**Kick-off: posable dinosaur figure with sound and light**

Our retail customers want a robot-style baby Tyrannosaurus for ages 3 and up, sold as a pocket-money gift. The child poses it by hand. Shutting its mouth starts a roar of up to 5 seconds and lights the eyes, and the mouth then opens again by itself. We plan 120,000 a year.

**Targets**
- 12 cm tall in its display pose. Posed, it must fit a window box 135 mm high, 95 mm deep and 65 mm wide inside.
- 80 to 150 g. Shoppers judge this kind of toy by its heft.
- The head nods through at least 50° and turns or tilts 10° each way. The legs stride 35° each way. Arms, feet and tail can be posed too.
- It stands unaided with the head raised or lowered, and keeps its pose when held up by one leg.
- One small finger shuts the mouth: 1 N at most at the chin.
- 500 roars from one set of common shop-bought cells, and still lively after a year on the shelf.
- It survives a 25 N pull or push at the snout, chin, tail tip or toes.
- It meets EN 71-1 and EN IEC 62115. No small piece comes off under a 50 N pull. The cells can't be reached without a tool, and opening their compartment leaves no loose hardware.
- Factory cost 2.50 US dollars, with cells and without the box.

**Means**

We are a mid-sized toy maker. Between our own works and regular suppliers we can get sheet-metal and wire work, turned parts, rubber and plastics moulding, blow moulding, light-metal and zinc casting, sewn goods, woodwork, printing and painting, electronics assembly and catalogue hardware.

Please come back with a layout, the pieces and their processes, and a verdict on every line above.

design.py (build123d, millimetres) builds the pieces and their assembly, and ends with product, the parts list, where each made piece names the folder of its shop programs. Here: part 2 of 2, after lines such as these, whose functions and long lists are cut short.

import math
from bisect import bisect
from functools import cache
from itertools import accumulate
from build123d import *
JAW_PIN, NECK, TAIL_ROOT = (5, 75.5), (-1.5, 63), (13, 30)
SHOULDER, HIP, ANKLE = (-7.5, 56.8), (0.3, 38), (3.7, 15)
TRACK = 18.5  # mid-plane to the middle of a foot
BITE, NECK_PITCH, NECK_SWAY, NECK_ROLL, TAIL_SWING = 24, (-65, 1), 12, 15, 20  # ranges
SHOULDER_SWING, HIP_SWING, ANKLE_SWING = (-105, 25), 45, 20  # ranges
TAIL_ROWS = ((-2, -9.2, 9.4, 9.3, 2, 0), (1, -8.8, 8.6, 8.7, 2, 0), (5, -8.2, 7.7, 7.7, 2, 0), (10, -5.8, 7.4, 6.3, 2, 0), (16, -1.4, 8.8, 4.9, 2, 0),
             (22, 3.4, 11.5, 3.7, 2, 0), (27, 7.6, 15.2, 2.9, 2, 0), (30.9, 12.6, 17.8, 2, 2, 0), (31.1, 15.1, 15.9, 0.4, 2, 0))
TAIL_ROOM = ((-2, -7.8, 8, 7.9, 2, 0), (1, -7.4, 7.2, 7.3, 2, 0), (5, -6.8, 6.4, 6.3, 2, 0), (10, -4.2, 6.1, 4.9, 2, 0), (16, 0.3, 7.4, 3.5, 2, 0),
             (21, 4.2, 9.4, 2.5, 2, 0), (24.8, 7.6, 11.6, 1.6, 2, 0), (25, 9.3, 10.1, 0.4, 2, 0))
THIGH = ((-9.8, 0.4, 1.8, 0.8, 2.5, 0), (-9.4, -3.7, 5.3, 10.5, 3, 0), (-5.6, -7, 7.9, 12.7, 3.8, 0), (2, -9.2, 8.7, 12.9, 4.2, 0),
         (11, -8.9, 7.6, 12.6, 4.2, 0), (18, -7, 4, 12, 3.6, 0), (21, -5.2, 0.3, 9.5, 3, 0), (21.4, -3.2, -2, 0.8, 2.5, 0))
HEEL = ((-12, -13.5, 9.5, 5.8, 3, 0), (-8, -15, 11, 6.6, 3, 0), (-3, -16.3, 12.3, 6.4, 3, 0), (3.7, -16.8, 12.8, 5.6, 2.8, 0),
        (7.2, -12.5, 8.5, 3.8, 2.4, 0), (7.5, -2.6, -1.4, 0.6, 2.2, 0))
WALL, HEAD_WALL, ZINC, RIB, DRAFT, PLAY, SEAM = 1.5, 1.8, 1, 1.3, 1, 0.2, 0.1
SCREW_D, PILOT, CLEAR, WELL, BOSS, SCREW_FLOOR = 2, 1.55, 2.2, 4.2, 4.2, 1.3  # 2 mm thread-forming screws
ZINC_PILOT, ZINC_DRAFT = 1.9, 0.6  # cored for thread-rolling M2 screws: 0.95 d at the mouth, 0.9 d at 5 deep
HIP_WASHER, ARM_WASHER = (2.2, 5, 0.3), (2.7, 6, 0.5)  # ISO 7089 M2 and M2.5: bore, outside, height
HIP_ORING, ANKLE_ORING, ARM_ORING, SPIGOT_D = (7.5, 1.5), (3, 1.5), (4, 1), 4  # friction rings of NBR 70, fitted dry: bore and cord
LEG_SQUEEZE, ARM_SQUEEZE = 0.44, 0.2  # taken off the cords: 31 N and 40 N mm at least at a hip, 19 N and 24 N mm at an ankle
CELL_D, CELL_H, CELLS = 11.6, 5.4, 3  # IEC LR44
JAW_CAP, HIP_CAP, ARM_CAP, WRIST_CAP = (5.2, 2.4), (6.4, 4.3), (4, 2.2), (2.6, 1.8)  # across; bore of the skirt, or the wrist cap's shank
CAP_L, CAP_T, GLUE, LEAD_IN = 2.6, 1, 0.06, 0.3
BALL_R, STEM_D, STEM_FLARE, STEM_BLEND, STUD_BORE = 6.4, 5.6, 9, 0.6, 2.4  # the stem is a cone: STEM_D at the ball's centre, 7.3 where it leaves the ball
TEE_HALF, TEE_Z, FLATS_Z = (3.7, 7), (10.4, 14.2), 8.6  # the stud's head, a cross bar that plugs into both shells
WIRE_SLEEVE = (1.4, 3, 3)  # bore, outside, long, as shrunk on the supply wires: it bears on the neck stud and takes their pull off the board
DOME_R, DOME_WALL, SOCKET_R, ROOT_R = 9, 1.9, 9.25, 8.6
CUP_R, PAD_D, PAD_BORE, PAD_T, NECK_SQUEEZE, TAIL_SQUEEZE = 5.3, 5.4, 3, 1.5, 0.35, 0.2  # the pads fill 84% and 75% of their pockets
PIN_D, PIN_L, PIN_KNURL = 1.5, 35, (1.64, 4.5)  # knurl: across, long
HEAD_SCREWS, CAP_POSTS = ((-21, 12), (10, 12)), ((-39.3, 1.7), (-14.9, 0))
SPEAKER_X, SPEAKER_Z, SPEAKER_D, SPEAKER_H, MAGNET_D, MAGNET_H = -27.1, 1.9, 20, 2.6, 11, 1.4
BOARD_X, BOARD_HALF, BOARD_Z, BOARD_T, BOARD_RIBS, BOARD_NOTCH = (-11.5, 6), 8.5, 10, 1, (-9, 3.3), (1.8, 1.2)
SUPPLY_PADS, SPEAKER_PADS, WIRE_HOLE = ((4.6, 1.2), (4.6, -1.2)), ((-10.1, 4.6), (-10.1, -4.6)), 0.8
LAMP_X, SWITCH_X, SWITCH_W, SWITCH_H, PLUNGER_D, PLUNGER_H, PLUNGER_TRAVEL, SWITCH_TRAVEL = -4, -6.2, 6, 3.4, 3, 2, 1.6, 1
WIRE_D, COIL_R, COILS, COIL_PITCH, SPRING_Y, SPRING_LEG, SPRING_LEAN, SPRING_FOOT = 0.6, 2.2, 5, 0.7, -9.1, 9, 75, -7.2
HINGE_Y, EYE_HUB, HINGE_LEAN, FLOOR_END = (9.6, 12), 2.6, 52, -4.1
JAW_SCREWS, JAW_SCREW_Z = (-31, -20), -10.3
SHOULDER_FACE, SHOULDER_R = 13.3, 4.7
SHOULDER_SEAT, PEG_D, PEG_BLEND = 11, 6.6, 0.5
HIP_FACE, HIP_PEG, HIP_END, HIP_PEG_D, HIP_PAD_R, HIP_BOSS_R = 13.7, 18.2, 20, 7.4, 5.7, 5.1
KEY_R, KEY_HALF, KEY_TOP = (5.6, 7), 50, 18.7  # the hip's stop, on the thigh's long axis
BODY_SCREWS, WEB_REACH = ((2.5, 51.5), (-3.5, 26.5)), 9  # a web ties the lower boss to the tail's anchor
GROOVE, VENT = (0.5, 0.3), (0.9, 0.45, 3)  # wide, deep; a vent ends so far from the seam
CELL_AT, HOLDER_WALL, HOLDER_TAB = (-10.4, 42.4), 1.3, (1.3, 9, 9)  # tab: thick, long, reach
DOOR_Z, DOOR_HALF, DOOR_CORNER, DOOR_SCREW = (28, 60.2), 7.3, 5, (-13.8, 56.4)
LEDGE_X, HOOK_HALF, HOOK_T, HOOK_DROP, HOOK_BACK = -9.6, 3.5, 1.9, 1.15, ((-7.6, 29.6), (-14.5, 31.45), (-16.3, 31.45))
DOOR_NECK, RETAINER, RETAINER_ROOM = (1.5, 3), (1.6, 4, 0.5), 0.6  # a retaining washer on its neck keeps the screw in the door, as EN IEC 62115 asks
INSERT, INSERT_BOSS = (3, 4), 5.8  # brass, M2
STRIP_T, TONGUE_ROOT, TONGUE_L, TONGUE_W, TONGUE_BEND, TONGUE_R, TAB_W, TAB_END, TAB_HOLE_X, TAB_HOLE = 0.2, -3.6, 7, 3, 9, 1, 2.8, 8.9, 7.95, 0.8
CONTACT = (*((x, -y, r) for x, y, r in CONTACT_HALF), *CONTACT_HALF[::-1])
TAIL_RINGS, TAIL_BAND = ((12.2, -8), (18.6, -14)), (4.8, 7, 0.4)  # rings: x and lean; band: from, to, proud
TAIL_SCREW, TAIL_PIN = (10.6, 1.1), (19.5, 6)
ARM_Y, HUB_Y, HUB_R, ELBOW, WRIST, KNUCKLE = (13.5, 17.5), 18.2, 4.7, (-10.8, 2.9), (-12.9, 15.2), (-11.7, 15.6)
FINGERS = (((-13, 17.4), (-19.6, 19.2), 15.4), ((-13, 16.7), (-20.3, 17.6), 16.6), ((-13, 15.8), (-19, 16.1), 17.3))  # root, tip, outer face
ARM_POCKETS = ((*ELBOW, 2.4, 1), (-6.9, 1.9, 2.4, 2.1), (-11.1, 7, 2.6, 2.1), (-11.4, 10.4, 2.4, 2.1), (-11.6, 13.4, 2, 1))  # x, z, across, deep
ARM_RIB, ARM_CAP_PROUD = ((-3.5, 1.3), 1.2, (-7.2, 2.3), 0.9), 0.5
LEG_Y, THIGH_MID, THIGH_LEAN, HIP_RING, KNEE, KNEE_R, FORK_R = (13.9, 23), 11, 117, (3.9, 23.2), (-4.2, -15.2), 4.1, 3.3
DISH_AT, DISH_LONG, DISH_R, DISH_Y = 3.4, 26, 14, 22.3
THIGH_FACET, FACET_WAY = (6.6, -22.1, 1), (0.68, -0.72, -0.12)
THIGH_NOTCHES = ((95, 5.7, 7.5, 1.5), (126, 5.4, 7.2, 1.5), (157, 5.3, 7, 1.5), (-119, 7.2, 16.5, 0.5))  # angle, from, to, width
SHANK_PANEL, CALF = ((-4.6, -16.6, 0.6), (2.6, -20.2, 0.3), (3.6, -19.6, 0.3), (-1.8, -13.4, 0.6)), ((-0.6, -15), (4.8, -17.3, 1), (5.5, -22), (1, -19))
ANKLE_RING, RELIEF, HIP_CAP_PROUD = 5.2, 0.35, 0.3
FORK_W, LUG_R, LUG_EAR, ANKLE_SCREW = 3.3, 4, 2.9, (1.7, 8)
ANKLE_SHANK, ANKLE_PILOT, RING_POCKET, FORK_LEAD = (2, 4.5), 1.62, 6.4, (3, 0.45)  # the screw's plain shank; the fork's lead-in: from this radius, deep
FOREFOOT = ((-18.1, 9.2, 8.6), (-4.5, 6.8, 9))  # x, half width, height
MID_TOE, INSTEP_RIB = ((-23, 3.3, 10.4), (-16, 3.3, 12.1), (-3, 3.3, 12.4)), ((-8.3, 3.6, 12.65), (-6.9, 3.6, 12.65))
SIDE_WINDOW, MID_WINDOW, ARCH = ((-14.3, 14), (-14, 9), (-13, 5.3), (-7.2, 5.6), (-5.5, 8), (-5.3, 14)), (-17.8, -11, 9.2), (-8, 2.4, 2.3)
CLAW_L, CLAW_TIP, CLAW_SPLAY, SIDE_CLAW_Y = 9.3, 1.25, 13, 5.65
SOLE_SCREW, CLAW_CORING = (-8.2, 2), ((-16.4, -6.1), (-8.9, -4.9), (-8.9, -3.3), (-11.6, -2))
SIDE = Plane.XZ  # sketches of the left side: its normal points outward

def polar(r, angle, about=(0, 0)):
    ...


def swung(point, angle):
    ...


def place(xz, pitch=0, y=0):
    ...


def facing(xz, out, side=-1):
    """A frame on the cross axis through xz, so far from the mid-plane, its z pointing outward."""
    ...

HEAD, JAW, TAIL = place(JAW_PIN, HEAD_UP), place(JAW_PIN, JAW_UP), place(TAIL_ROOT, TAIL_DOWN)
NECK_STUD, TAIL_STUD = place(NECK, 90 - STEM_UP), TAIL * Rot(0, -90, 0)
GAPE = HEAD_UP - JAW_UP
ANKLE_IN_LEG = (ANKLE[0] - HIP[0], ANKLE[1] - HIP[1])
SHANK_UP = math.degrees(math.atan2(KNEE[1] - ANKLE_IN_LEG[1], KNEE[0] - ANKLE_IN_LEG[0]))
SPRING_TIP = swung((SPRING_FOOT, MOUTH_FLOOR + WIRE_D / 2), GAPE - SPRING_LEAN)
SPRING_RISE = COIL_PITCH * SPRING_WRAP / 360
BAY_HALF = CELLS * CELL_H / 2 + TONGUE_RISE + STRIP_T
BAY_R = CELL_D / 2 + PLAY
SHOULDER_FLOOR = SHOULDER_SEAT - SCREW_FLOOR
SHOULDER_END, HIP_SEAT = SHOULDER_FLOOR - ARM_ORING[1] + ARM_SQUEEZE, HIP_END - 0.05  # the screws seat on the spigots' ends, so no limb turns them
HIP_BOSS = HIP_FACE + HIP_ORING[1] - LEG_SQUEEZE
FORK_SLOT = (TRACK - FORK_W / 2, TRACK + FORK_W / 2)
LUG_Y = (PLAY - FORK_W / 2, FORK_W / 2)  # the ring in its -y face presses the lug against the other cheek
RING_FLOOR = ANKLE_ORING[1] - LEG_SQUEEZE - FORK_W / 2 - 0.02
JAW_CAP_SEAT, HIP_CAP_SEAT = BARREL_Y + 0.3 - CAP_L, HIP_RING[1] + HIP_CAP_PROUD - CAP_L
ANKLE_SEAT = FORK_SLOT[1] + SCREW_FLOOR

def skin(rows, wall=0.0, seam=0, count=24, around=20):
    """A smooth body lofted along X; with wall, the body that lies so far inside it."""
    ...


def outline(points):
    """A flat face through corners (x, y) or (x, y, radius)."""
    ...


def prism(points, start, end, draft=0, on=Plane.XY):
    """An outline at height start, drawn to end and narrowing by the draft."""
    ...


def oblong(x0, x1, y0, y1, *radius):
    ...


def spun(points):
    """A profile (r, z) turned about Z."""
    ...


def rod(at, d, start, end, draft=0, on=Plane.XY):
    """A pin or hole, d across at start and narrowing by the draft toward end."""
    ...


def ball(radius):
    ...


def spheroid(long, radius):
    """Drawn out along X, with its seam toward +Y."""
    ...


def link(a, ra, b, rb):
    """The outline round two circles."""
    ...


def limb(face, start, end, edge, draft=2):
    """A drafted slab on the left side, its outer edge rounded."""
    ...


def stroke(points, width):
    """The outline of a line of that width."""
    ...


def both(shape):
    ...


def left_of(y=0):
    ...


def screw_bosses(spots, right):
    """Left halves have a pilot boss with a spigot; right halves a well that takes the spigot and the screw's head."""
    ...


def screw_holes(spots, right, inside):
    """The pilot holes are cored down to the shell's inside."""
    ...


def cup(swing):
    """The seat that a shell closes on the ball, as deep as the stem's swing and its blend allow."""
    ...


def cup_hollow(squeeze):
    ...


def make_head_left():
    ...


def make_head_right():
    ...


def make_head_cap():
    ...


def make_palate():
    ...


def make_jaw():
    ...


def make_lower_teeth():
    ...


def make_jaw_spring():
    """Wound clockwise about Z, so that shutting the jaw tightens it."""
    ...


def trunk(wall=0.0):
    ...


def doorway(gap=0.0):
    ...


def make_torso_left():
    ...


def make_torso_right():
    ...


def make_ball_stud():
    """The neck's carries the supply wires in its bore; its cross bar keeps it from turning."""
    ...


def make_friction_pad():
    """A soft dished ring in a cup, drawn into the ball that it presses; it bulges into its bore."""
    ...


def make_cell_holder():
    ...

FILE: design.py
def door_hook():
    """It reaches over the torso's ledge and down behind it, square to a pull on the door."""
    face, sill, tip = LEDGE_X + 0.1, DOOR_Z[0] + 0.15, DOOR_Z[0] - HOOK_DROP
    side = ((HOOK_BACK[-1][0], sill), (face, sill, 0.25), (face, tip, 0.3), (face + HOOK_T, tip + 0.1, 0.4), (*HOOK_BACK[0], 0.6), *HOOK_BACK[1:])
    hook = prism(side, -9, 9, on=SIDE) & prism(oblong(-HOOK_HALF - 0.1, HOOK_HALF + 0.1, 20, 40), -17, -7, 0.6, Plane.YZ)
    return hook - (prism(oblong(-9, 9, 20, 40), -20, face - 0.25, on=Plane.YZ) - doorway(0.15))


def make_cell_door():
    spot = (0, DOOR_SCREW[1])
    with BuildPart() as door:
        add(doorway(0.15) & trunk())
        add(trunk(WALL), mode=Mode.SUBTRACT)
        add(door_hook() & trunk(WALL / 2))
        add(rod(spot, WELL + 1.9, DOOR_SCREW[0] + SCREW_FLOOR, -20, -DRAFT, Plane.YZ) & trunk(WALL / 2))
        rib = prism(oblong(-0.7, 0.7, CELL_AT[1] - 7.5, CELL_AT[1] + 7.5), -21, CELL_AT[0] - BAY_R, DRAFT, Plane.YZ)
        add(rib & trunk(WALL / 2))
        add([rod(spot, WELL, DOOR_SCREW[0], -22, -DRAFT, Plane.YZ), rod(spot, CLEAR, -20, -10, on=Plane.YZ)], mode=Mode.SUBTRACT)
    return door.part


def contact_window():
    return oblong(TONGUE_ROOT - 0.3, TONGUE_ROOT + TONGUE_L + 0.7, -TONGUE_W / 2 - 0.5, TONGUE_W / 2 + 0.5)


def make_cell_contact():
    centre = (TONGUE_ROOT, STRIP_T + TONGUE_R)
    inner, outer = ([polar(r, a - 90, centre) for a in (0, TONGUE_BEND / 2, TONGUE_BEND)] for r in (TONGUE_R, TONGUE_R + STRIP_T))
    with BuildPart() as contact:
        with BuildSketch():
            add(outline(CONTACT))
            add(outline(contact_window()), mode=Mode.SUBTRACT)
            with Locations((TAB_HOLE_X, 0)):
                Circle(TAB_HOLE / 2, mode=Mode.SUBTRACT)
        extrude(amount=STRIP_T)
        with BuildSketch(SIDE):
            with BuildLine():
                ThreePointArc(*inner)
                ThreePointArc(*outer)
                Polyline(inner[2], polar(TONGUE_L, TONGUE_BEND, inner[2]), polar(TONGUE_L, TONGUE_BEND, outer[2]), outer[2])
                Polyline(inner[0], (TONGUE_ROOT - 0.6, STRIP_T), (TONGUE_ROOT - 0.6, 0), outer[0])
            make_face()
        extrude(amount=TONGUE_W / 2, both=True)
    return contact.part


# ================================================================ tail
def tail_mouth():
    """The stem swings in it; its rim stops the tail."""
    flank = TAIL_SWING + STEM_FLARE
    rim = polar(STEM_D / 2 + 0.03, -flank)
    near, far = polar(5, 90 - flank, rim), polar(13, 90 - flank, rim)
    return Rot(0, -90, 0) * Rot(0, 0, 90) * spun(((0, near[1]), near, far, (0, far[1])))


def tail_half(right):
    behind = prism(oblong(0, 40, -20, 20), -20, 30)
    with BuildPart() as room:
        add([skin(TAIL_ROOM) & behind, ball(ROOT_R - RIB) - behind])
        add([cup(TAIL_SWING), rod(TAIL_PIN, 4, 0, 9, -DRAFT, SIDE)], mode=Mode.SUBTRACT)
    with BuildPart() as half:
        add([skin(TAIL_ROWS) & behind, ball(ROOT_R) - behind])
        add(prism(oblong(*TAIL_BAND[:2], -12, 12), -12, 14) & skin(TAIL_ROWS, -TAIL_BAND[2]))
        for x, lean in TAIL_RINGS:
            add(place((x, 0), lean) * prism(oblong(-GROOVE[0] / 2, GROOVE[0] / 2, -12, 12), -12, 14) - skin(TAIL_ROWS, GROOVE[1]), mode=Mode.SUBTRACT)
        add([room.part, tail_mouth()], mode=Mode.SUBTRACT)
        add(left_of(), mode=Mode.INTERSECT)
        add([boss & skin(TAIL_ROWS, 0.7) for boss in screw_bosses([TAIL_SCREW], right)])
        add([*screw_holes([TAIL_SCREW], right, skin(TAIL_ROWS, RIB)), *cup_hollow(TAIL_SQUEEZE)], mode=Mode.SUBTRACT)
        if right:
            add(rod(TAIL_PIN, 1.8, -1, 1.9, on=SIDE), mode=Mode.SUBTRACT)
        else:
            add(rod(TAIL_PIN, 1.7, 0.5, -1.5, 2, SIDE))
    return half.part


def make_tail_left():
    return tail_half(right=False)


def make_tail_right():
    with BuildPart() as half:
        mirror(tail_half(right=True), about=Plane.XZ)
    return half.part


# ================================================================ arms
def make_arm_left():
    inner, outer = ARM_Y
    with BuildPart() as arm:
        add(limb(link((0, 0), 3.6, ELBOW, 3.1), inner, outer, 1))
        add(limb(link(ELBOW, 2.7, KNUCKLE, 2.3), inner, outer - 0.3, 1.1))
        add(facing((0, 0), 0) * spun(((0, inner), (HUB_R + 0.1, inner), (HUB_R - 0.1, HUB_Y, 1.5), (0, HUB_Y))))
        add([limb(link(root, 1.25, tip, 0.95), inner, face, 0.6) for root, tip, face in FINGERS])
        add(facing(WRIST, 0) * spun(((0, inner), (2, inner), (1.85, outer, 0.3), (0, outer))))
        add(limb(link(*ARM_RIB), outer - 1, outer + RELIEF, 0.5))
        peg = ((0, SHOULDER_END), (SPIGOT_D / 2, SHOULDER_END, LEAD_IN), (SPIGOT_D / 2, SHOULDER_SEAT), (PEG_D / 2 - 0.03, SHOULDER_SEAT, LEAD_IN),
               (PEG_D / 2, inner, PEG_BLEND), (HUB_R - 0.5, inner), (HUB_R - 0.5, inner + 1), (0, inner + 1))
        add(facing((0, 0), 0) * spun(peg))
        add([rod((x, z), d, inner, inner + deep, 2, SIDE) for x, z, d, deep in ARM_POCKETS], mode=Mode.SUBTRACT)
        add(rod((0, 0), PILOT + 0.05, SHOULDER_END, inner + 1.7, 0.6, SIDE), mode=Mode.SUBTRACT)
        d, bore = ARM_CAP
        for at, face in (((0, 0), HUB_Y), (ELBOW, outer)):  # each cap's skirt goes round a post
            seat = face + ARM_CAP_PROUD - CAP_L
            add(rod(at, d + GLUE, seat, 20, on=SIDE) - rod(at, bore - GLUE, seat - 1, seat + CAP_L - CAP_T - 0.05, on=SIDE), mode=Mode.SUBTRACT)
        add([rod(WRIST, d + GLUE, outer + ARM_CAP_PROUD - deep, 20, on=SIDE) for d, deep in zip(WRIST_CAP, (CAP_T, CAP_L + 0.05))], mode=Mode.SUBTRACT)
    return arm.part


def make_arm_right():
    with BuildPart() as arm:
        mirror(make_arm_left(), about=Plane.XZ)
    return arm.part


# ================================================================ legs
def thigh(wall=0.0):
    dish = place((0, 0), THIGH_LEAN) * Pos(DISH_AT, -DISH_Y - DISH_R, -0.3) * Rot(180, 0, 0) * spheroid(DISH_LONG + wall, DISH_R + wall)
    facet = prism(oblong(-20, 20, -20, 20), -wall, 10, on=Plane(THIGH_FACET, z_dir=FACET_WAY))
    return place((0, 0), THIGH_LEAN, -THIGH_MID) * skin(THIGH, wall) - dish - facet


def fork_slot(reach=6):
    """Open downward; the foot's ears stop on its floor."""
    (near, far), (x, z), flare = FORK_SLOT, ANKLE_IN_LEG, 0.02 + reach * math.tan(math.radians(0.6))
    front, rear = (polar(4.6, SHANK_UP + side, polar(LUG_R + 0.02, SHANK_UP, ANKLE_IN_LEG)) for side in (90, -90))
    room = prism((front, rear, (x + 5, rear[1]), (x + 5.5, z - reach), (front[0] - 0.5, z - reach)), near - 2, far + 2, on=SIDE)
    start, deep = FORK_LEAD
    cheeks = [rod(ANKLE_IN_LEG, 2 * start - 0.4, face + 0.2 * way, face - way, -45, SIDE) for face, way in ((near, 1), (far, -1))]
    lead_in = prism(oblong(x - 1.5, x + 4.5, -far - deep - flare, deep + flare - near), z - reach, z - 0.5, 0.6).cut(*cheeks)
    return (room & prism(oblong(x - 9, x + 9, -far - flare, flare - near), z - reach, z + 7, 0.6)) + lead_in


def make_leg_left():
    inner, outer = LEG_Y
    with BuildPart() as room:
        add([thigh(ZINC), prism(link(KNEE, KNEE_R - 1.2, polar(LUG_R + 3.7, SHANK_UP, ANKLE_IN_LEG), 2.5), inner - 1, outer - ZINC - 0.2, 2, SIDE)])
        add(rod((0, 0), 2 * HIP_BOSS_R, HIP_BOSS, 25, -1.5, SIDE), mode=Mode.SUBTRACT)
        for side in (-1, 1):  # ribs that the hip's key stops on
            rib = [swung((x, side * y), side * (KEY_HALF + HIP_SWING) - THIGH_LEAN) for x, y in oblong(HIP_BOSS_R - 0.8, 12, -0.03, 1.5)]
            add(prism(rib, 25, HIP_BOSS + 0.1, 0.6, SIDE), mode=Mode.SUBTRACT)
    with BuildPart() as leg:
        add(thigh())
        for angle, start, end, width in THIGH_NOTCHES:
            add(prism(stroke((polar(start, angle), polar(end, angle)), width), outer - 3, outer + 2, -DRAFT, SIDE) - thigh(0.25), mode=Mode.SUBTRACT)
        add(limb(link(KNEE, KNEE_R, ANKLE_IN_LEG, FORK_R + 0.25), inner, outer, 0.9, 1.5))
        add([limb(SHANK_PANEL, outer - 0.9, outer + RELIEF, 0.25), limb(CALF, inner, FORK_SLOT[0] - 0.3, 0.5), rod(ANKLE_IN_LEG, ANKLE_RING, outer - 1, outer + RELIEF, 5, SIDE)])
        add(facing((0, 0), 0) * spun(((0, 20), (HIP_RING[0] + 0.7, 20), (*HIP_RING, 0.3), (0, HIP_RING[1]))))
        add(left_of(-inner), mode=Mode.INTERSECT)
        add([room.part, fork_slot()], mode=Mode.SUBTRACT)
        # hip bore and washer seat
        add([rod((0, 0), HIP_PEG_D + PLAY, HIP_PEG + 0.3, inner, -1.8, SIDE), rod((0, 0), SPIGOT_D + PLAY, HIP_PEG - 1, 25, on=SIDE)], mode=Mode.SUBTRACT)
        add([rod((0, 0), HIP_WASHER[1] + 0.4, HIP_SEAT, 25, -2, SIDE), rod((0, 0), HIP_CAP[0] + GLUE, HIP_CAP_SEAT, 25, on=SIDE)], mode=Mode.SUBTRACT)
        d = ANKLE_SCREW[0]
        add([rod(ANKLE_IN_LEG, 2 * d + 0.1, ANKLE_SEAT, 25, -2, SIDE), rod(ANKLE_IN_LEG, ANKLE_SHANK[0] + 0.1, TRACK, outer, on=SIDE)], mode=Mode.SUBTRACT)
        add(rod(ANKLE_IN_LEG, 2.4 * d, inner - 1.1, inner + 1, -2, SIDE))
        add(rod(ANKLE_IN_LEG, ANKLE_PILOT, inner - 1.2, TRACK, ZINC_DRAFT, SIDE), mode=Mode.SUBTRACT)
    return leg.part


def make_leg_right():
    with BuildPart() as leg:
        mirror(make_leg_left(), about=Plane.XZ)
    return leg.part


# ================================================================ feet
def toe(stations, wall=0.0, back=0.0):
    """A drafted arch run through its stations, less a wall; back moves its front face in."""
    wires = []
    for k, (x, half, high) in enumerate(stations):
        half, high, r = half - wall, high - wall, max(1.5 - wall, 0.4)
        arch = outline(((-half - 0.04, -1), (half + 0.04, -1), (half - 0.04 * high, high, r), (0.04 * high - half, high, r)))
        wires.append(Pos(x + (0 if k else back), 0, 0) * Rot(0, -2 if k else 2, 0) * Plane.YZ.location * arch.outer_wire())
    return Solid.make_loft(wires, ruled=True)


def foot_body(wall=0.0):
    return skin(HEEL, wall, -90, 16).fuse(toe(FOREFOOT, wall), toe(MID_TOE, wall))


def foot_windows():
    front, rear, low = MID_WINDOW
    return [*both(prism(SIDE_WINDOW, 12, MID_TOE[0][1] + 0.02, on=SIDE)), prism(((front - 0.2, 14), (front, low), (rear, low), (rear + 0.2, 14)), -3.4, 3.4, on=SIDE)]


def ankle_hole(reach=FORK_W):
    """The bore for the screw's plain shank, and the pocket that the friction ring lies in."""
    at = (0, ANKLE[1])
    return rod(at, ANKLE_SHANK[0] + 0.05, -FORK_W, 1, -ZINC_DRAFT, SIDE) + rod(at, RING_POCKET, -RING_FLOOR, reach, -0.8, SIDE)


def fork_room(wall=0.0):
    return rod((0, ANKLE[1]), 2 * (FORK_R + 0.55 + wall), -9, 9, on=SIDE)


def arch():
    front, rear, high = ARCH
    return prism(((front - 0.6, -1), (front + 1.8, high), (rear - 0.9, high), (rear + 0.4, -1)), -12, 12, on=SIDE)


def make_foot():
    at = (0, ANKLE[1])
    ears = [polar(LUG_EAR, SHANK_UP + side * (ANKLE_SWING + 90), polar(LUG_R, SHANK_UP + side * ANKLE_SWING, at)) for side in (1, -1)]
    crown = [polar(LUG_R, SHANK_UP + side * ANKLE_SWING, at) for side in (1, 0, -1)]
    with BuildPart() as lug:
        with BuildSketch(SIDE):
            with BuildLine():
                ThreePointArc(*crown)
                Polyline(crown[2], ears[1], (2.9, at[1] + 3.3), (4, at[1] + 0.8), (4.4, 9), (-5.5, 9), (ears[0][0] - 0.5, ears[0][1] - 1.2), ears[0], crown[0])
            make_face()
        extrude(amount=FORK_W, both=True)
        add(prism(oblong(-9, 9, LUG_Y[0] - 0.06, LUG_Y[1] + 0.06), 9, 21, 0.6), mode=Mode.INTERSECT)
    with BuildPart() as room:
        add(foot_body(ZINC))
        add(fork_room(ZINC), mode=Mode.SUBTRACT)
        add(rod((SOLE_SCREW[0], 0), 3.8, SOLE_SCREW[1] + SCREW_FLOOR, 14, -1.8), mode=Mode.SUBTRACT)
    with BuildPart() as foot:
        add([foot_body(), toe(INSTEP_RIB)])
        add(fork_room(), mode=Mode.SUBTRACT)
        add(lug.part)
        add([room.part, prism(oblong(-40, 20, -20, 20), 0, -20)], mode=Mode.SUBTRACT)
        add([*foot_windows(), arch()], mode=Mode.SUBTRACT)
        add([ankle_hole(), rod((SOLE_SCREW[0], 0), ZINC_PILOT, SOLE_SCREW[1] + 1, SOLE_SCREW[1] + 7, ZINC_DRAFT)], mode=Mode.SUBTRACT)
    return foot.part


def claw(high, half):
    """Points to -X from its root on the origin."""
    rows = ((-CLAW_L, CLAW_TIP - 0.35, CLAW_TIP + 0.35, 0.3, 2, 0), (-CLAW_L + 0.2, 0.1, 2.9, 1.1, 2, -0.1), (-0.7 * CLAW_L, -0.8, 0.62 * high, half + 0.2, 2.1, -0.3),
            (-0.3 * CLAW_L, -1.6, 0.93 * high, half + 0.8, 2.2, -0.4), (0, -1.8, high, half, 2.3, -0.4), (1.8, -1.8, high - 0.2, half - 0.4, 2.3, -0.4))
    return skin(rows, 0, -90, 14, 16)


def claw_places():
    """Frame, height and half width of each claw."""
    return [(Pos(MID_TOE[0][0], 0, 0), 8.9, 1.85), *((Pos(FOREFOOT[0][0], side * SIDE_CLAW_Y, 0) * Rot(0, 0, -side * CLAW_SPLAY), 7.1, 1.95) for side in (-1, 1))]


def make_claws():
    gap = ZINC + 0.15
    spot, floor = (SOLE_SCREW[0], 0), SOLE_SCREW[1]
    front, rear, _ = MID_WINDOW
    with BuildPart() as claws:
        add([toe(FOREFOOT, gap, 0.4) & prism(oblong(-30, -6.2, -12, 12), -2, 12, DRAFT), toe(MID_TOE, gap, 0.4) & prism(oblong(-30, rear - 0.1, -12, 12), -2, 14, 0.5)])
        add(rod(spot, WELL + 2.3, -1, floor + SCREW_FLOOR, DRAFT))
        add([at * claw(high, half) for at, high, half in claw_places()])
        pads = [prism(((-13.3, 3.55), (-6.3, 3.55), (-6.3, 5.3), (-13.3, 6.55)), 5.6, 8.6, 2), prism(oblong(front + 0.3, rear - 0.3, -1.65, 1.65), 9.5, 12.4, 2)]
        pads = [pad.fillet(0.45, pad.faces().sort_by(Axis.Z)[-1].edges()) for pad in pads]
        add([*both(pads[0]), pads[1]])
        add([prism(oblong(-40, 20, -20, 20), 0, -20), arch()], mode=Mode.SUBTRACT)
        # cored from below, with the seat of the screw
        add(prism([*CLAW_CORING, *((x, -y) for x, y in CLAW_CORING[::-1])], -1, 5.8, DRAFT), mode=Mode.SUBTRACT)
        add(prism(oblong(-21.5, -12.4, -0.8, 0.8), -1, 8.6, 0.6), mode=Mode.SUBTRACT)
        add([at * prism(oblong(-4.6, -0.8, -1, 1), -1, high / 2, 2) for at, high, _ in claw_places()], mode=Mode.SUBTRACT)
        add([rod(spot, WELL, floor, -1, -DRAFT), rod(spot, CLEAR, 0, 5), rod(spot, 4.2, floor + SCREW_FLOOR, 13, -2)], mode=Mode.SUBTRACT)
    return claws.part


# ================================================================ pivot caps
def cap_slot(d):
    return outline(oblong(-0.21 * d, 0.21 * d, -0.1 * d, 0.1 * d, 0.15))


def pivot_cap(d, bore):
    """A slotted head on a skirt that is bonded deep in its seat."""
    with BuildPart() as cap:
        Cylinder(d / 2, CAP_L, align=(Align.CENTER, Align.CENTER, Align.MIN))
        fillet(cap.edges().sort_by(Axis.Z)[-1], 0.3)
        Cylinder(bore / 2, CAP_L - CAP_T, align=(Align.CENTER, Align.CENTER, Align.MIN), mode=Mode.SUBTRACT)
        with BuildSketch(Plane.XY.offset(CAP_L)):
            add(cap_slot(d))
        extrude(amount=-CAP_T, mode=Mode.SUBTRACT)
    return cap.part


def make_jaw_cap():
    return pivot_cap(*JAW_CAP)


def make_hip_cap():
    return pivot_cap(*HIP_CAP)


def make_arm_cap():
    return pivot_cap(*ARM_CAP)


def make_wrist_cap():
    """A slotted head on a shank, as it is too small for a skirt."""
    d, shank = WRIST_CAP
    with BuildPart() as cap:
        add(spun(((0, 0), (shank / 2, 0), (shank / 2, CAP_L - CAP_T), (d / 2, CAP_L - CAP_T), (d / 2, CAP_L, 0.3), (0, CAP_L))))
        with BuildSketch(Plane.XY.offset(CAP_L)):
            add(cap_slot(d))
        extrude(amount=-0.6 * CAP_T, mode=Mode.SUBTRACT)
    return cap.part


# ================================================================ electrics and bought parts
def board_outline():
    """Corners (x, y, radius), with a notch for each rib of the shells."""
    wide, deep = BOARD_NOTCH
    edge = [(BOARD_X[0], BOARD_HALF, 0.6)]
    for x in BOARD_RIBS:
        edge += [(x - wide / 2, BOARD_HALF), (x - wide / 2, BOARD_HALF - deep, 0.5), (x + wide / 2, BOARD_HALF - deep, 0.5), (x + wide / 2, BOARD_HALF)]
    edge.append((BOARD_X[1], BOARD_HALF, 0.6))
    return [*edge, *((p[0], -p[1], *p[2:]) for p in edge[::-1])]


def make_sound_board():
    with BuildPart() as board:
        with BuildSketch():
            add(outline(board_outline()))
            with Locations(*SUPPLY_PADS, *SPEAKER_PADS):
                Circle(WIRE_HOLE / 2, mode=Mode.SUBTRACT)
        extrude(amount=BOARD_T)
    return board.part


def make_switch():
    with BuildPart() as switch:
        Box(SWITCH_W, SWITCH_W, SWITCH_H, align=(Align.CENTER, Align.CENTER, Align.MIN))
        with Locations((0, 0, SWITCH_H)):
            Hole(PLUNGER_D / 2 + 0.05, 1.2 + PLUNGER_TRAVEL)
    return switch.part


def make_switch_plunger():
    with BuildPart() as plunger:
        with BuildSketch(Plane.XY.offset(SWITCH_H - 1.2)):
            Circle(PLUNGER_D / 2)
        extrude(amount=1.2 + PLUNGER_H)
    return plunger.part


def make_eye_lamp():
    with BuildPart() as lamp:
        add(spun(((0, 0), (1.9, 0), (1.9, 1), (1.5, 1), (1.5, 5.2, 1.45), (0, 5.2))))
        with BuildSketch():
            with Locations((-1.25, 0), (1.25, 0)):
                Rectangle(0.5, 0.5)
        extrude(amount=-4)
    return lamp.part


def make_speaker():
    """Frame, film and magnet as one solid."""
    r = SPEAKER_D / 2
    with BuildPart() as speaker:
        add(spun(((0, 0.5), (3, 0.5), (4, 1.2), (r - 1.3, 0.6), (r - 1.3, 0), (r, 0), (r, SPEAKER_H), (MAGNET_D / 2, SPEAKER_H), (MAGNET_D / 2, SPEAKER_H + MAGNET_H), (0, SPEAKER_H + MAGNET_H))))
    return speaker.part


def make_cell():
    with BuildPart() as cell:
        add(spun(((0, 0), (CELL_D / 2, 0, 0.3), (CELL_D / 2, CELL_H - 0.4, 0.4), (4.4, CELL_H - 0.4), (4.3, CELL_H), (0, CELL_H))))
    return cell.part


def make_screw(d, length, pointed=True, shank=None):
    """Pan head, cross recess; pointed for plastics, else with a short lead; shank: across and long, where it is plain under the head."""
    r, high = 0.95 * d, 0.83 * d
    tip = ((0.1 * d, -length), (d / 2, 0.8 * d - length)) if pointed else ((0.38 * d, -length), (d / 2, 0.2 * d - length))
    top = ((d / 2, -shank[1]), (shank[0] / 2, -shank[1]), (shank[0] / 2, 0)) if shank else ((d / 2, 0),)
    with BuildPart() as screw:
        add(spun(((0, -length), *tip, *top, (r, 0), (r, 0.48 * d), (0.65 * d, high), (0, high))))
        with BuildSketch(Plane.XY.offset(high)):
            Rectangle(d, 0.22 * d)
            Rectangle(0.22 * d, d)
        extrude(amount=-0.45 * d, mode=Mode.SUBTRACT)
    return screw.part


def make_washer(bore, outside, height):
    with BuildPart() as washer:
        with BuildSketch():
            Circle(outside / 2)
            Circle(bore / 2, mode=Mode.SUBTRACT)
        extrude(amount=height)
    return washer.part


def make_ring(bore, cord):
    with BuildPart() as ring:
        Torus((bore + cord) / 2, cord / 2)
    return ring.part


def make_door_insert():
    with BuildPart() as insert:
        with BuildSketch():
            Circle(INSERT[0] / 2)
            Circle(SCREW_D / 2, mode=Mode.SUBTRACT)
        extrude(amount=-INSERT[1])
    return insert.part


def make_jaw_pin():
    """Its knurled end, at z = 0, goes in last and bites into the right shell."""
    across, long = PIN_KNURL
    with BuildPart() as pin:
        add(spun(((0, 0), (across / 2 - 0.2, 0), (across / 2, 0.2), (across / 2, long), (PIN_D / 2, long + 0.3), (PIN_D / 2, PIN_L - 0.8), (PIN_D / 2 - 0.4, PIN_L), (0, PIN_L))))
    return pin.part


# ================================================================ assembly
SIDES = (-1, 1)
ARM, LEG, BAY = place(SHOULDER), place(HIP), place(CELL_AT)
FEET = [Pos(ANKLE[0], side * TRACK, 0) for side in SIDES]
SWITCH = HEAD * Pos(SWITCH_X, 0, BOARD_Z) * Rot(180, 0, 0)
SPRING = HEAD * place((0, 0), -SPRING_LEAN, SPRING_Y) * Rot(90, 0, 0)
UPSIDE_DOWN, ACROSS, HANDS = Rot(180, 0, 0), [0, 1, 0], ((1, "left", -1), (2, "right", 1))


def at(frame, *point):
    return list((frame * Pos(*point)).position)


def way(frame, *direction):
    return list((frame * Pos(*direction)).position - frame.position)


def copies(name, *numbers):
    return [f"{name}-{k}" for k in numbers]


def put(names, direction=None, travel=35):
    return {"put": [names] if isinstance(names, str) else names, **({"from": direction, "travel": travel} if direction else {})}


def supply_wire(end):
    """From the tab of the lower (-1) or upper (1) contact, up the back of the holder, through the neck stud, and in a loop under the board to its pad."""
    y, tab = -WIRE_SLEEVE[0] / 4 * end, BAY_HALF - STRIP_T / 2
    pad = SUPPLY_PADS[end > 0]
    rise = [(2.2, 2.2, -7.2), (1.8, 4.6, -2), (2.2, 4.6, 4), (1.6, 3.2, 10.6)] if end < 0 else [(3, -2, 11), (2, -3.8, 12), (0.1, -2.4, 12.8)]  # with slack for the neck
    loop = [(6.3, 2, 8), (4.9, 4.4, 7.6), (1.2, 5.1, 7.2), (-1.1, 3.2, 7.1), (0.6, 1.2, 7), (3.5, 1.2, 7.6)]
    return [["torso", at(BAY, TAB_HOLE_X, 0, end * tab)], *(["torso", at(BAY, BAY_R + x, dy, z)] for x, dy, z in rise),
            ["torso", at(place(NECK), -3.4, y, -6.7)],
            *(["head", at(NECK_STUD, 0, y, z)] for z in (-1.5, 4, 9, TEE_Z[1], TEE_Z[1] + WIRE_SLEEVE[2])),
            *(["head", at(HEAD, x, -end * dy, z)] for x, dy, z in loop), ["head", at(HEAD, *pad, BOARD_Z)]]

def speaker_wire(x, y):
    """45 mm long, so that the palate can lie beside the closed head; the slack is stowed in the snout."""
    loop = [(x, y, BOARD_Z), (x - 1.2, y, BOARD_Z - 2.2), (-15, y, 7), (-22, y, 7), (-27, y, 9), (-29.5, y, 13.5), (-33.5, y, 13.5), (-34.5, 1.3 * y, 9.5),
            (-31, 1.6 * y, 7), (-26, 1.6 * y, 6.6), (SPEAKER_X + 4, 1.6 * y, SPEAKER_Z + SPEAKER_H)]
    return [["head", at(HEAD, *point)] for point in loop]


if __name__ == "__main__":
    stud, pad, foot, claws, contact, cell, lamp = make_ball_stud(), make_friction_pad(), make_foot(), make_claws(), make_cell_contact(), make_cell(), make_eye_lamp()
    jaw_cap, hip_cap, arm_cap, wrist_cap = make_jaw_cap(), make_hip_cap(), make_arm_cap(), make_wrist_cap()
    screw, short_screw, casting_screw = make_screw(SCREW_D, 6), make_screw(SCREW_D, 5), make_screw(SCREW_D, 6, False)
    ankle_screw, door_screw = make_screw(*ANKLE_SCREW, False, ANKLE_SHANK), make_screw(SCREW_D, 6, False, DOOR_NECK)
    arm_washer, hip_washer, arm_ring, hip_ring = make_washer(*ARM_WASHER), make_washer(*HIP_WASHER), make_ring(*ARM_ORING), make_ring(*HIP_ORING)
    ankle_ring = make_ring(*ANKLE_ORING)
    assembly = Compound(children=[
        make_torso_left(),  # Torso left-1
        make_torso_right(),  # Torso right-1
        HEAD * make_head_left(),  # Head left-1
        HEAD * make_head_right(),  # Head right-1
        HEAD * make_head_cap(),  # Head cap-1
        HEAD * make_palate(),  # Palate-1
        JAW * make_jaw(),  # Jaw-1
        JAW * make_lower_teeth(),  # Lower teeth-1
        facing(JAW_PIN, -PIN_L / 2) * make_jaw_pin(),  # Jaw pin-1
        SPRING * make_jaw_spring(),  # Jaw spring-1
        *[frame * stud for frame in (NECK_STUD, TAIL_STUD)],  # Ball stud
        *[facing(spot, BALL_R + PAD_T - squeeze, side) * UPSIDE_DOWN * pad for spot, squeeze in ((NECK, NECK_SQUEEZE), (TAIL_ROOT, TAIL_SQUEEZE)) for side in SIDES],  # Friction pad
        TAIL * make_tail_left(),  # Tail left-1
        TAIL * make_tail_right(),  # Tail right-1
        ARM * make_arm_left(),  # Arm left-1
        ARM * make_arm_right(),  # Arm right-1
        LEG * make_leg_left(),  # Leg left-1
        LEG * make_leg_right(),  # Leg right-1
        *[frame * foot for frame in FEET],  # Foot
        *[frame * claws for frame in FEET],  # Claws
        *[facing(JAW_PIN, JAW_CAP_SEAT, side) * Rot(0, 0, -15 * side) * jaw_cap for side in SIDES],  # Jaw cap
        *[facing(HIP, HIP_CAP_SEAT, side) * Rot(0, 0, 70 * side) * hip_cap for side in SIDES],  # Hip cap
        *[ARM * facing(spot, face + ARM_CAP_PROUD - CAP_L, side) * Rot(0, 0, turn * side) * arm_cap for side in SIDES for spot, face, turn in (((0, 0), HUB_Y, -50), (ELBOW, ARM_Y[1], 55))],  # Arm cap
        *[ARM * facing(WRIST, ARM_Y[1] + ARM_CAP_PROUD - CAP_L, side) * Rot(0, 0, 90) * wrist_cap for side in SIDES],  # Wrist cap
        BAY * make_cell_holder(),  # Cell holder-1
        make_cell_door(),  # Cell door-1
        *[BAY * Rot(turn, 0, 0) * Pos(0, 0, -BAY_HALF) * contact for turn in (0, 180)],  # Cell contact
        *[BAY * Pos(0, 0, (k - CELLS / 2) * CELL_H) * cell for k in range(CELLS)],  # Cell
        HEAD * Pos(0, 0, BOARD_Z) * make_sound_board(),  # Sound board-1
        SWITCH * make_switch(),  # Switch-1
        SWITCH * make_switch_plunger(),  # Switch plunger-1
        *[HEAD * facing((LAMP_X, BOARD_Z + BOARD_T + 0.25), BOARD_HALF + PLAY, side) * lamp for side in SIDES],  # Eye lamp
        HEAD * Pos(SPEAKER_X, 0, SPEAKER_Z) * make_speaker(),  # Speaker-1
        NECK_STUD * Pos(0, 0, TEE_Z[1]) * make_washer(*WIRE_SLEEVE),  # Wire sleeve-1
        *[facing(spot, 0.8 + SCREW_FLOOR, 1) * screw for spot in BODY_SCREWS],  # Screw
        *[HEAD * facing(spot, 0.8 + SCREW_FLOOR, 1) * screw for spot in HEAD_SCREWS],  # Screw
        *[facing(SHOULDER, SHOULDER_END - ARM_WASHER[2], side) * UPSIDE_DOWN * screw for side in SIDES],  # Screw
        *[facing(HIP, HIP_END + HIP_WASHER[2], side) * screw for side in SIDES],  # Screw
        TAIL * facing(TAIL_SCREW, 0.8 + SCREW_FLOOR, 1) * screw,  # Screw-9
        place(DOOR_SCREW, -90) * door_screw,  # Door screw-1
        place(DOOR_SCREW, -90) * Pos(0, 0, -SCREW_FLOOR - RETAINER_ROOM) * make_washer(*RETAINER),  # Retaining washer-1
        place(DOOR_SCREW, -90) * Pos(0, 0, -SCREW_FLOOR - RETAINER_ROOM) * make_door_insert(),  # Door insert-1
        *[JAW * Pos(x, 0, JAW_SCREW_Z) * UPSIDE_DOWN * short_screw for x in JAW_SCREWS],  # Short screw
        *[HEAD * Pos(x, 0, top - 1.5) * UPSIDE_DOWN * casting_screw for x, top in CAP_POSTS],  # Casting screw
        *[frame * Pos(SOLE_SCREW[0], 0, SOLE_SCREW[1]) * UPSIDE_DOWN * casting_screw for frame in FEET],  # Casting screw
        *[facing(ANKLE, ANKLE_SEAT, side) * ankle_screw for side in SIDES],  # Ankle screw
        *[facing(SHOULDER, SHOULDER_END - ARM_WASHER[2], side) * arm_washer for side in SIDES],  # Shoulder washer
        *[facing(SHOULDER, (SHOULDER_END + SHOULDER_FLOOR) / 2, side) * arm_ring for side in SIDES],  # Shoulder ring
        *[facing(HIP, HIP_END, side) * hip_washer for side in SIDES],  # Hip washer
        *[facing(HIP, (HIP_FACE + HIP_BOSS) / 2, side) * hip_ring for side in SIDES],  # Hip ring
        *[frame * facing((0, ANKLE[1]), (ANKLE_ORING[1] - LEG_SQUEEZE) / 2 - RING_FLOOR) * ankle_ring for frame in FEET],  # Ankle ring
    ])

    WHITE, BLUE, BLACK = "#f2f2f0 plastic", "#0b3fa8 paint", "black plastic"
    MADE = {"Torso left": ("PC/ABS", WHITE), "Torso right": ("PC/ABS", WHITE), "Head left": ("ABS", WHITE), "Head right": ("ABS", WHITE), "Head cap": ("zinc", BLUE),
            "Palate": ("ABS", WHITE), "Jaw": ("zinc", BLUE), "Lower teeth": ("ABS", WHITE), "Jaw spring": ("stainless spring steel 301", "stainless steel"),
            "Ball stud": ("acetal (POM)", WHITE), "Friction pad": ("TPE", "grey plastic"), "Tail left": ("ABS", WHITE), "Tail right": ("ABS", WHITE),
            "Arm left": ("ABS", WHITE), "Arm right": ("ABS", WHITE), "Leg left": ("zinc", BLUE), "Leg right": ("zinc", BLUE), "Foot": ("zinc", BLUE),
            "Claws": ("ABS", BLACK), "Jaw cap": ("ABS", BLACK), "Hip cap": ("ABS", BLACK), "Arm cap": ("ABS", BLACK), "Wrist cap": ("ABS", BLACK),
            "Cell holder": ("ABS", WHITE), "Cell door": ("ABS", WHITE), "Sound board": ("FR4", "green plastic")}
    THROAT_WAY, SHANK_WAY = way(HEAD * Rot(0, 90 + HINGE_LEAN - GAPE, 0), 1, 0, 0), way(Rot(0, -SHANK_UP, 0), 1, 0, 0)
    JAW_SWITCH = f"detector push switch 6 x 6, 12 V 50 mA, makes after 0.4 of {PLUNGER_TRAVEL} mm travel, 0.4 N, with return spring"
    ARMS_DOWN = -95  # the hands are out of the jaw's way

    def steel_screw(name, d, pitch, plain, length):
        return {"bought": name, "material": "steel", "finish": "zinc steel", "grams": 0.2,
                "threads": [{"male": True, "d": d, "pitch": pitch, "from": [0, 0, -plain], "to": [0, 0, -length]}]}

    product = {
        "name": "Robot-style baby dinosaur with sound and light, 12 cm",
        "yearly": 120000,
        "pieces": {
            **{name: {"folder": name.lower().replace(" ", "_"), "material": material, "finish": finish} for name, (material, finish) in MADE.items()},
            "Cell contact": {"folder": "cell_contact", "material": "stainless spring steel 301", "finish": "nickel", "flexible": True},
            "Jaw pin": {"bought": f"knurled hinge pin {PIN_D} x {PIN_L}, straight knurl at one end", "material": "steel", "finish": "nickel", "grams": 0.5},
            "Screw": {"bought": "TAPPING 2x6"},
            "Short screw": {"bought": "TAPPING 2x5"},
            "Casting screw": steel_screw("thread-rolling pan head screw M2 x 6 for zinc die castings, cross recess", SCREW_D, -0.4, 0, 6),
            "Ankle screw": steel_screw("thread-rolling shoulder screw M{} x {}, plain shank {} x {}, cross recess".format(*ANKLE_SCREW, *ANKLE_SHANK),
                                       ANKLE_SCREW[0], -0.35, ANKLE_SHANK[1], ANKLE_SCREW[1]),
            "Door screw": steel_screw("captive pan head screw M2 x 6, neck {} x {}, cross recess".format(*DOOR_NECK), SCREW_D, 0.4, DOOR_NECK[1], 6),
            "Retaining washer": {"bought": "nylon retaining washer for M2 screws, {} x {} x {}".format(*RETAINER), "material": "PA6", "finish": WHITE, "grams": 0.01, "flexible": True},
            "Door insert": {"bought": f"INSERT M{SCREW_D}x{INSERT[1]}"},
            "Shoulder washer": {"bought": "ISO7089 M2.5"},
            "Shoulder ring": {"bought": "ORING {}x{}".format(*ARM_ORING)},
            "Hip washer": {"bought": "ISO7089 M2"},
            "Hip ring": {"bought": "ORING {}x{}".format(*HIP_ORING)},
            "Ankle ring": {"bought": "ORING {}x{}".format(*ANKLE_ORING)},
            "Wire sleeve": {"bought": "adhesive-lined heat-shrink cable sleeve 3/1, 3 mm long", "material": "LDPE", "finish": "black plastic", "grams": 0.02},
            "Cell": {"bought": "alkaline button cell LR44 1.5 V 150 mAh", "finish": "nickel", "material": "steel", "grams": 1.9},
            "Switch": {"bought": JAW_SWITCH, "finish": "black plastic", "grams": 0.2},
            "Switch plunger": {"bought": JAW_SWITCH, "finish": "grey plastic", "grams": 0.03},
            "Eye lamp": {"bought": "white LED 3 mm, 3 V 20 mA", "finish": "clear", "grams": 0.12},
            "Speaker": {"bought": "film speaker 20 x 4 mm, 32 ohm 0.25 W", "finish": "black plastic", "grams": 2.2},
        },
        "bodies": {
            "torso": ["Torso left-1", "Torso right-1"],
            "head": ["Head left-1", "Head right-1", "Head cap-1", "Palate-1", "Jaw pin-1", "Jaw spring-1", "Ball stud-1", "Wire sleeve-1", "Sound board-1", "Switch-1",
                     "Speaker-1", *copies("Eye lamp", 1, 2), *copies("Jaw cap", 1, 2), *copies("Screw", 3, 4), *copies("Casting screw", 1, 2)],
            "jaw": ["Jaw-1", "Lower teeth-1", *copies("Short screw", 1, 2)],
            "plunger": ["Switch plunger-1"],
            "tail": ["Tail left-1", "Tail right-1", *copies("Friction pad", 3, 4), "Screw-9"],
            **{f"{hand} arm": [f"Arm {hand}-1", *copies("Arm cap", 2 * k - 1, 2 * k), f"Wrist cap-{k}", f"Screw-{4 + k}", f"Shoulder washer-{k}"] for k, hand, _ in HANDS},
            **{f"{hand} leg": [f"Leg {hand}-1", f"Hip cap-{k}", f"Ankle screw-{k}"] for k, hand, _ in HANDS},
            **{f"{hand} foot": [f"Foot-{k}", f"Claws-{k}", f"Casting screw-{2 + k}", f"Ankle ring-{k}"] for k, hand, _ in HANDS},
        },
        "joins": [  # the caps are bonded for good, on 18 mm2 or more each, so that a child can't pick them out
            *([f"Jaw cap-{k}", f"Head {hand}-1", "glue"] for k, hand, _ in HANDS),
            *([f"Hip cap-{k}", f"Leg {hand}-1", "glue"] for k, hand, _ in HANDS),
            *([cap, f"Arm {hand}-1", "glue"] for k, hand, _ in HANDS for cap in (*copies("Arm cap", 2 * k - 1, 2 * k), f"Wrist cap-{k}")),
            *([part, "Sound board-1", "solder"] for part in ("Switch-1", *copies("Eye lamp", 1, 2))),
            ["Speaker-1", "Palate-1", "glue"],
            ["Jaw pin-1", "Head right-1", "press"],
            *([part, "Cell holder-1", "press"] for part in ("Door insert-1", *copies("Cell contact", 1, 2))),
        ],
        "joints": [
            {"name": "neck", "type": "ball", "on": "torso", "moves": "head", "at": at(place(NECK), 0, 0, 0), "axis": ACROSS,
             "range": {"turn": NECK_PITCH, "tilt": [-NECK_ROLL, NECK_ROLL], "lean": [-NECK_ROLL, NECK_ROLL]},  # sway and twist of the stem, taken about x and z
             "after": {"left shoulder": ARMS_DOWN, "right shoulder": ARMS_DOWN}, "holds_by": ["Friction pad-1", "Ball stud-1"]},
            {"name": "jaw", "type": "hinge", "on": "head", "moves": "jaw", "at": at(HEAD, 0, 0, 0), "axis": ACROSS, "range": [0, BITE]},
            {"name": "switch", "type": "slide", "on": "head", "moves": "plunger", "at": at(SWITCH, 0, 0, SWITCH_H), "axis": way(HEAD, 0, 0, 1), "range": [0, PLUNGER_TRAVEL]},
            {"name": "tail", "type": "ball", "on": "torso", "moves": "tail", "at": at(TAIL, 0, 0, 0), "axis": way(TAIL, 1, 0, 0),
             "range": {part: [-TAIL_SWING, TAIL_SWING] for part in ("tilt", "lean", "turn")}, "holds_by": ["Friction pad-3", "Ball stud-2"]},
            *({"name": f"{hand} shoulder", "type": "hinge", "on": "torso", "moves": f"{hand} arm", "at": at(ARM, 0, side * SHOULDER_FACE, 0), "axis": ACROSS,
               "range": SHOULDER_SWING, "holds_by": [f"Shoulder ring-{k}", f"Shoulder washer-{k}"]} for k, hand, side in HANDS),
            *({"name": f"{hand} hip", "type": "hinge", "on": "torso", "moves": f"{hand} leg", "at": at(LEG, 0, side * HIP_PEG, 0), "axis": ACROSS,
               "range": [-HIP_SWING, HIP_SWING], "holds_by": [f"Hip ring-{k}", f"Leg {hand}-1"], "lifted": True} for k, hand, side in HANDS),
            *({"name": f"{hand} ankle", "type": "hinge", "on": f"{hand} leg", "moves": f"{hand} foot", "at": at(place(ANKLE), 0, side * TRACK, 0), "axis": ACROSS,
               "range": [-ANKLE_SWING, ANKLE_SWING], "holds_by": [f"Ankle ring-{k}", f"Leg {hand}-1"], "lifted": True} for k, hand, side in HANDS),
        ],
        "stops": [
            *({"joint": "neck.turn", "at": end, "between": ["Ball stud-1", "Torso left-1"]} for end in NECK_PITCH),
            {"joint": "jaw", "at": 0, "between": ["Lower teeth-1", "Head left-1"]},
            {"joint": "jaw", "at": BITE, "between": ["Lower teeth-1", "Palate-1"]},
            # An arm stops on the thigh and on the jaw, wherever these are posed; the angles are those of this pose
            *({"joint": f"{hand} shoulder", "at": end, "between": [f"Arm {hand}-1", met]} for _, hand, _ in HANDS for end, met in zip(SHOULDER_SWING, (f"Leg {hand}-1", "Jaw-1"))),
            *({"joint": f"{hand} hip", "at": end * HIP_SWING, "between": [f"Leg {hand}-1", f"Torso {hand}-1"]} for _, hand, _ in HANDS for end in SIDES),
            *({"joint": f"{hand} ankle", "at": end * ANKLE_SWING, "between": [f"Foot-{k}", f"Leg {hand}-1"]} for k, hand, _ in HANDS for end in SIDES),
        ],
        "drives": [],  # every axis is moved by hand
        "followers": [{"joint": "switch", "between": ["Switch plunger-1", "Lower teeth-1"], "toward": -1}],
        "springs": [{"copy": "Jaw spring-1", "from": ["head", at(SPRING, COIL_R, SPRING_LEG, 0)], "to": ["jaw", at(SPRING, *SPRING_TIP, -SPRING_RISE)]}],
        # Supply rail: three LR44 in series, 4.5 V, 70 mA while it plays and 2 uA asleep; red and black 30 AWG from the contacts through the neck stud to J1,
        # then a 200 mA resettable fuse and a polarity diode.
        # Speaker: on J2 and J3 by two 30 AWG wires, driven by the voice chip through Q1. Eye lamps: on the board's edges, switched by the chip through 56 ohm each.
        # Jaw switch: on the board's underside, at the chip's trigger pin. There are no motors and no stop button: the chip sleeps after the roar.
        "cables": [
            *({"d": 0.7, "finish": finish, "through": supply_wire(end)} for end, finish in ((-1, "red plastic"), (1, "black plastic"))),
            *({"d": 0.7, "finish": "yellow plastic", "through": speaker_wire(*pad)} for pad in SPEAKER_PADS),
        ],
        # The supply wires come soldered to the contacts; their free ends go through the neck stud before the torso is closed, stand 28 mm out of it, get
        # their sleeve, and are soldered to the board before it goes into its slots. The speaker's leads come soldered to the board, hang out of the mouth while
        # the head is closed, and are soldered to the speaker while the palate lies beside it. The steps leave wires out
        "order": [
            {"group": "jaw", "steps": [put("Jaw-1"), put("Lower teeth-1", way(JAW, 0, 0, 1)), put(copies("Short screw", 1, 2), way(JAW, 0, 0, -1)),
                                       {"put": ["Jaw spring-1"], "turn": {"at": at(JAW, 0, 0, 0), "axis": ACROSS, "angle": 30}, "path": [[0, 4.4, 0], way(JAW, 0, 0, 20)]}]},
            {"group": "board", "steps": [put("Sound board-1"), put(["Switch-1", "Switch plunger-1"], way(HEAD, 0, 0, -1)), put(copies("Eye lamp", 1, 2), way(HEAD, 0, 0, 1))]},
            {"group": "palate", "steps": [put("Palate-1"), put("Speaker-1", way(HEAD, 0, 0, 1))]},
            {"group": "tail left", "steps": [put("Tail left-1"), put("Friction pad-3", ACROSS)]},
            {"group": "tail right", "steps": [put("Tail right-1"), put("Friction pad-4", [0, -1, 0])]},
            {"group": "tail", "steps": [put("@tail left"), put("Ball stud-2", ACROSS), put("@tail right", ACROSS), put("Screw-9", ACROSS)]},
            {"group": "holder", "steps": [put("Cell holder-1"), put(["Door insert-1", *copies("Cell contact", 1, 2)], [-1, 0, 0])]},
            *({"group": f"{hand} half", "steps": [
                put(f"Torso {hand}-1"), put(f"Friction pad-{k}", [0, -side, 0]), put(f"Arm {hand}-1", [0, side, 0]),
                *(put(name, [0, -side, 0]) for name in (f"Shoulder ring-{k}", f"Shoulder washer-{k}", f"Screw-{4 + k}")),
                put([*copies("Arm cap", 2 * k - 1, 2 * k), f"Wrist cap-{k}"], [0, side, 0])]} for k, hand, side in HANDS),
            *({"group": f"{hand} leg", "steps": [
                put(f"Foot-{k}"), put(f"Claws-{k}", [0, 0, -1]), put(f"Casting screw-{2 + k}", [0, 0, -1]), put(f"Ankle ring-{k}", [0, -1, 0]),
                put(f"Leg {hand}-1", SHANK_WAY), put(f"Ankle screw-{k}", [0, side, 0])]} for k, hand, side in HANDS),
            put("@left half"), put("@holder", ACROSS), put("Ball stud-1", ACROSS), put("@tail", ACROSS), put("@right half", ACROSS), put(copies("Screw", 1, 2), ACROSS),
            put("Wire sleeve-1", way(NECK_STUD, 0, 0, 1)), put("Head left-1", [0, -1, 0]), put("@board", ACROSS), put("Head right-1", ACROSS), put(copies("Screw", 3, 4), ACROSS),
            put("Head cap-1", way(HEAD, 0, 0, 1)), put("@palate", way(HEAD, 0, 0, -1), 12), put(copies("Casting screw", 1, 2), way(HEAD, 0, 0, -1), 12),
            {"put": ["@jaw"], "path": [[10 * v for v in THROAT_WAY], way(JAW, -45, 0, 0)]}, put("Jaw pin-1", ACROSS, 40),
            *(put(f"Jaw cap-{k}", [0, side, 0]) for k, _, side in HANDS),
            *(put(name, [0, side, 0]) for k, hand, side in HANDS
              for name in (f"Hip ring-{k}", f"@{hand} leg", f"Hip washer-{k}", f"Screw-{6 + k}", f"Hip cap-{k}")),
            *(put(name, [-1, 0, 0]) for name in copies("Cell", 1, 3, 2)),
            put("Retaining washer-1", [-1, 0, 0]),
            {"put": ["Cell door-1"], "turn": {"at": [-14.2, 0, DOOR_Z[0]], "axis": ACROSS, "angle": -17}, "from": [-1, 0, 0], "travel": 20},
            put("Door screw-1", [-1, 0, 0]),  # it threads through the washer, which then stays on its neck
        ],
        "show": [
            {"move": {"left shoulder": ARMS_DOWN, "right shoulder": ARMS_DOWN, "tail.tilt": 15}, "seconds": 0.8},
            {"move": {"neck.turn": -55, "tail.tilt": -15}, "seconds": 1},
            {"move": {"jaw": BITE}, "seconds": 0.5},
            {"light": True, "seconds": 0.4},
            {"move": {"jaw": 0, "neck.turn": -25, "neck.tilt": 8, "tail.tilt": 0, "tail.lean": 15}, "seconds": 0.6},
            {"move": {"neck.tilt": 0, "neck.lean": -8}, "seconds": 0.4},
            {"move": {"neck.turn": 0, "neck.lean": 0, "tail.lean": -15}, "seconds": 0.5},
            {"move": {"left shoulder": 0, "right shoulder": 0, "tail.lean": 0}, "seconds": 0.6},
            {"move": {"right hip": -30, "right ankle": ANKLE_SWING}, "seconds": 0.5},
            {"move": {"right hip": 0, "right ankle": 0, "left hip": -30, "left ankle": ANKLE_SWING}, "seconds": 0.6},
            {"move": {"left hip": 0, "left ankle": 0}, "seconds": 0.5},
        ],
        "spec": {"size": [None, None, 120], "grams": 110, "volts": 4.5, "watts": 0.3,
                 "work": [{"drive": "jaw", "by": "finger", "out": "switch", "travel": SWITCH_TRAVEL, "newtons": 0.4}]},
    }
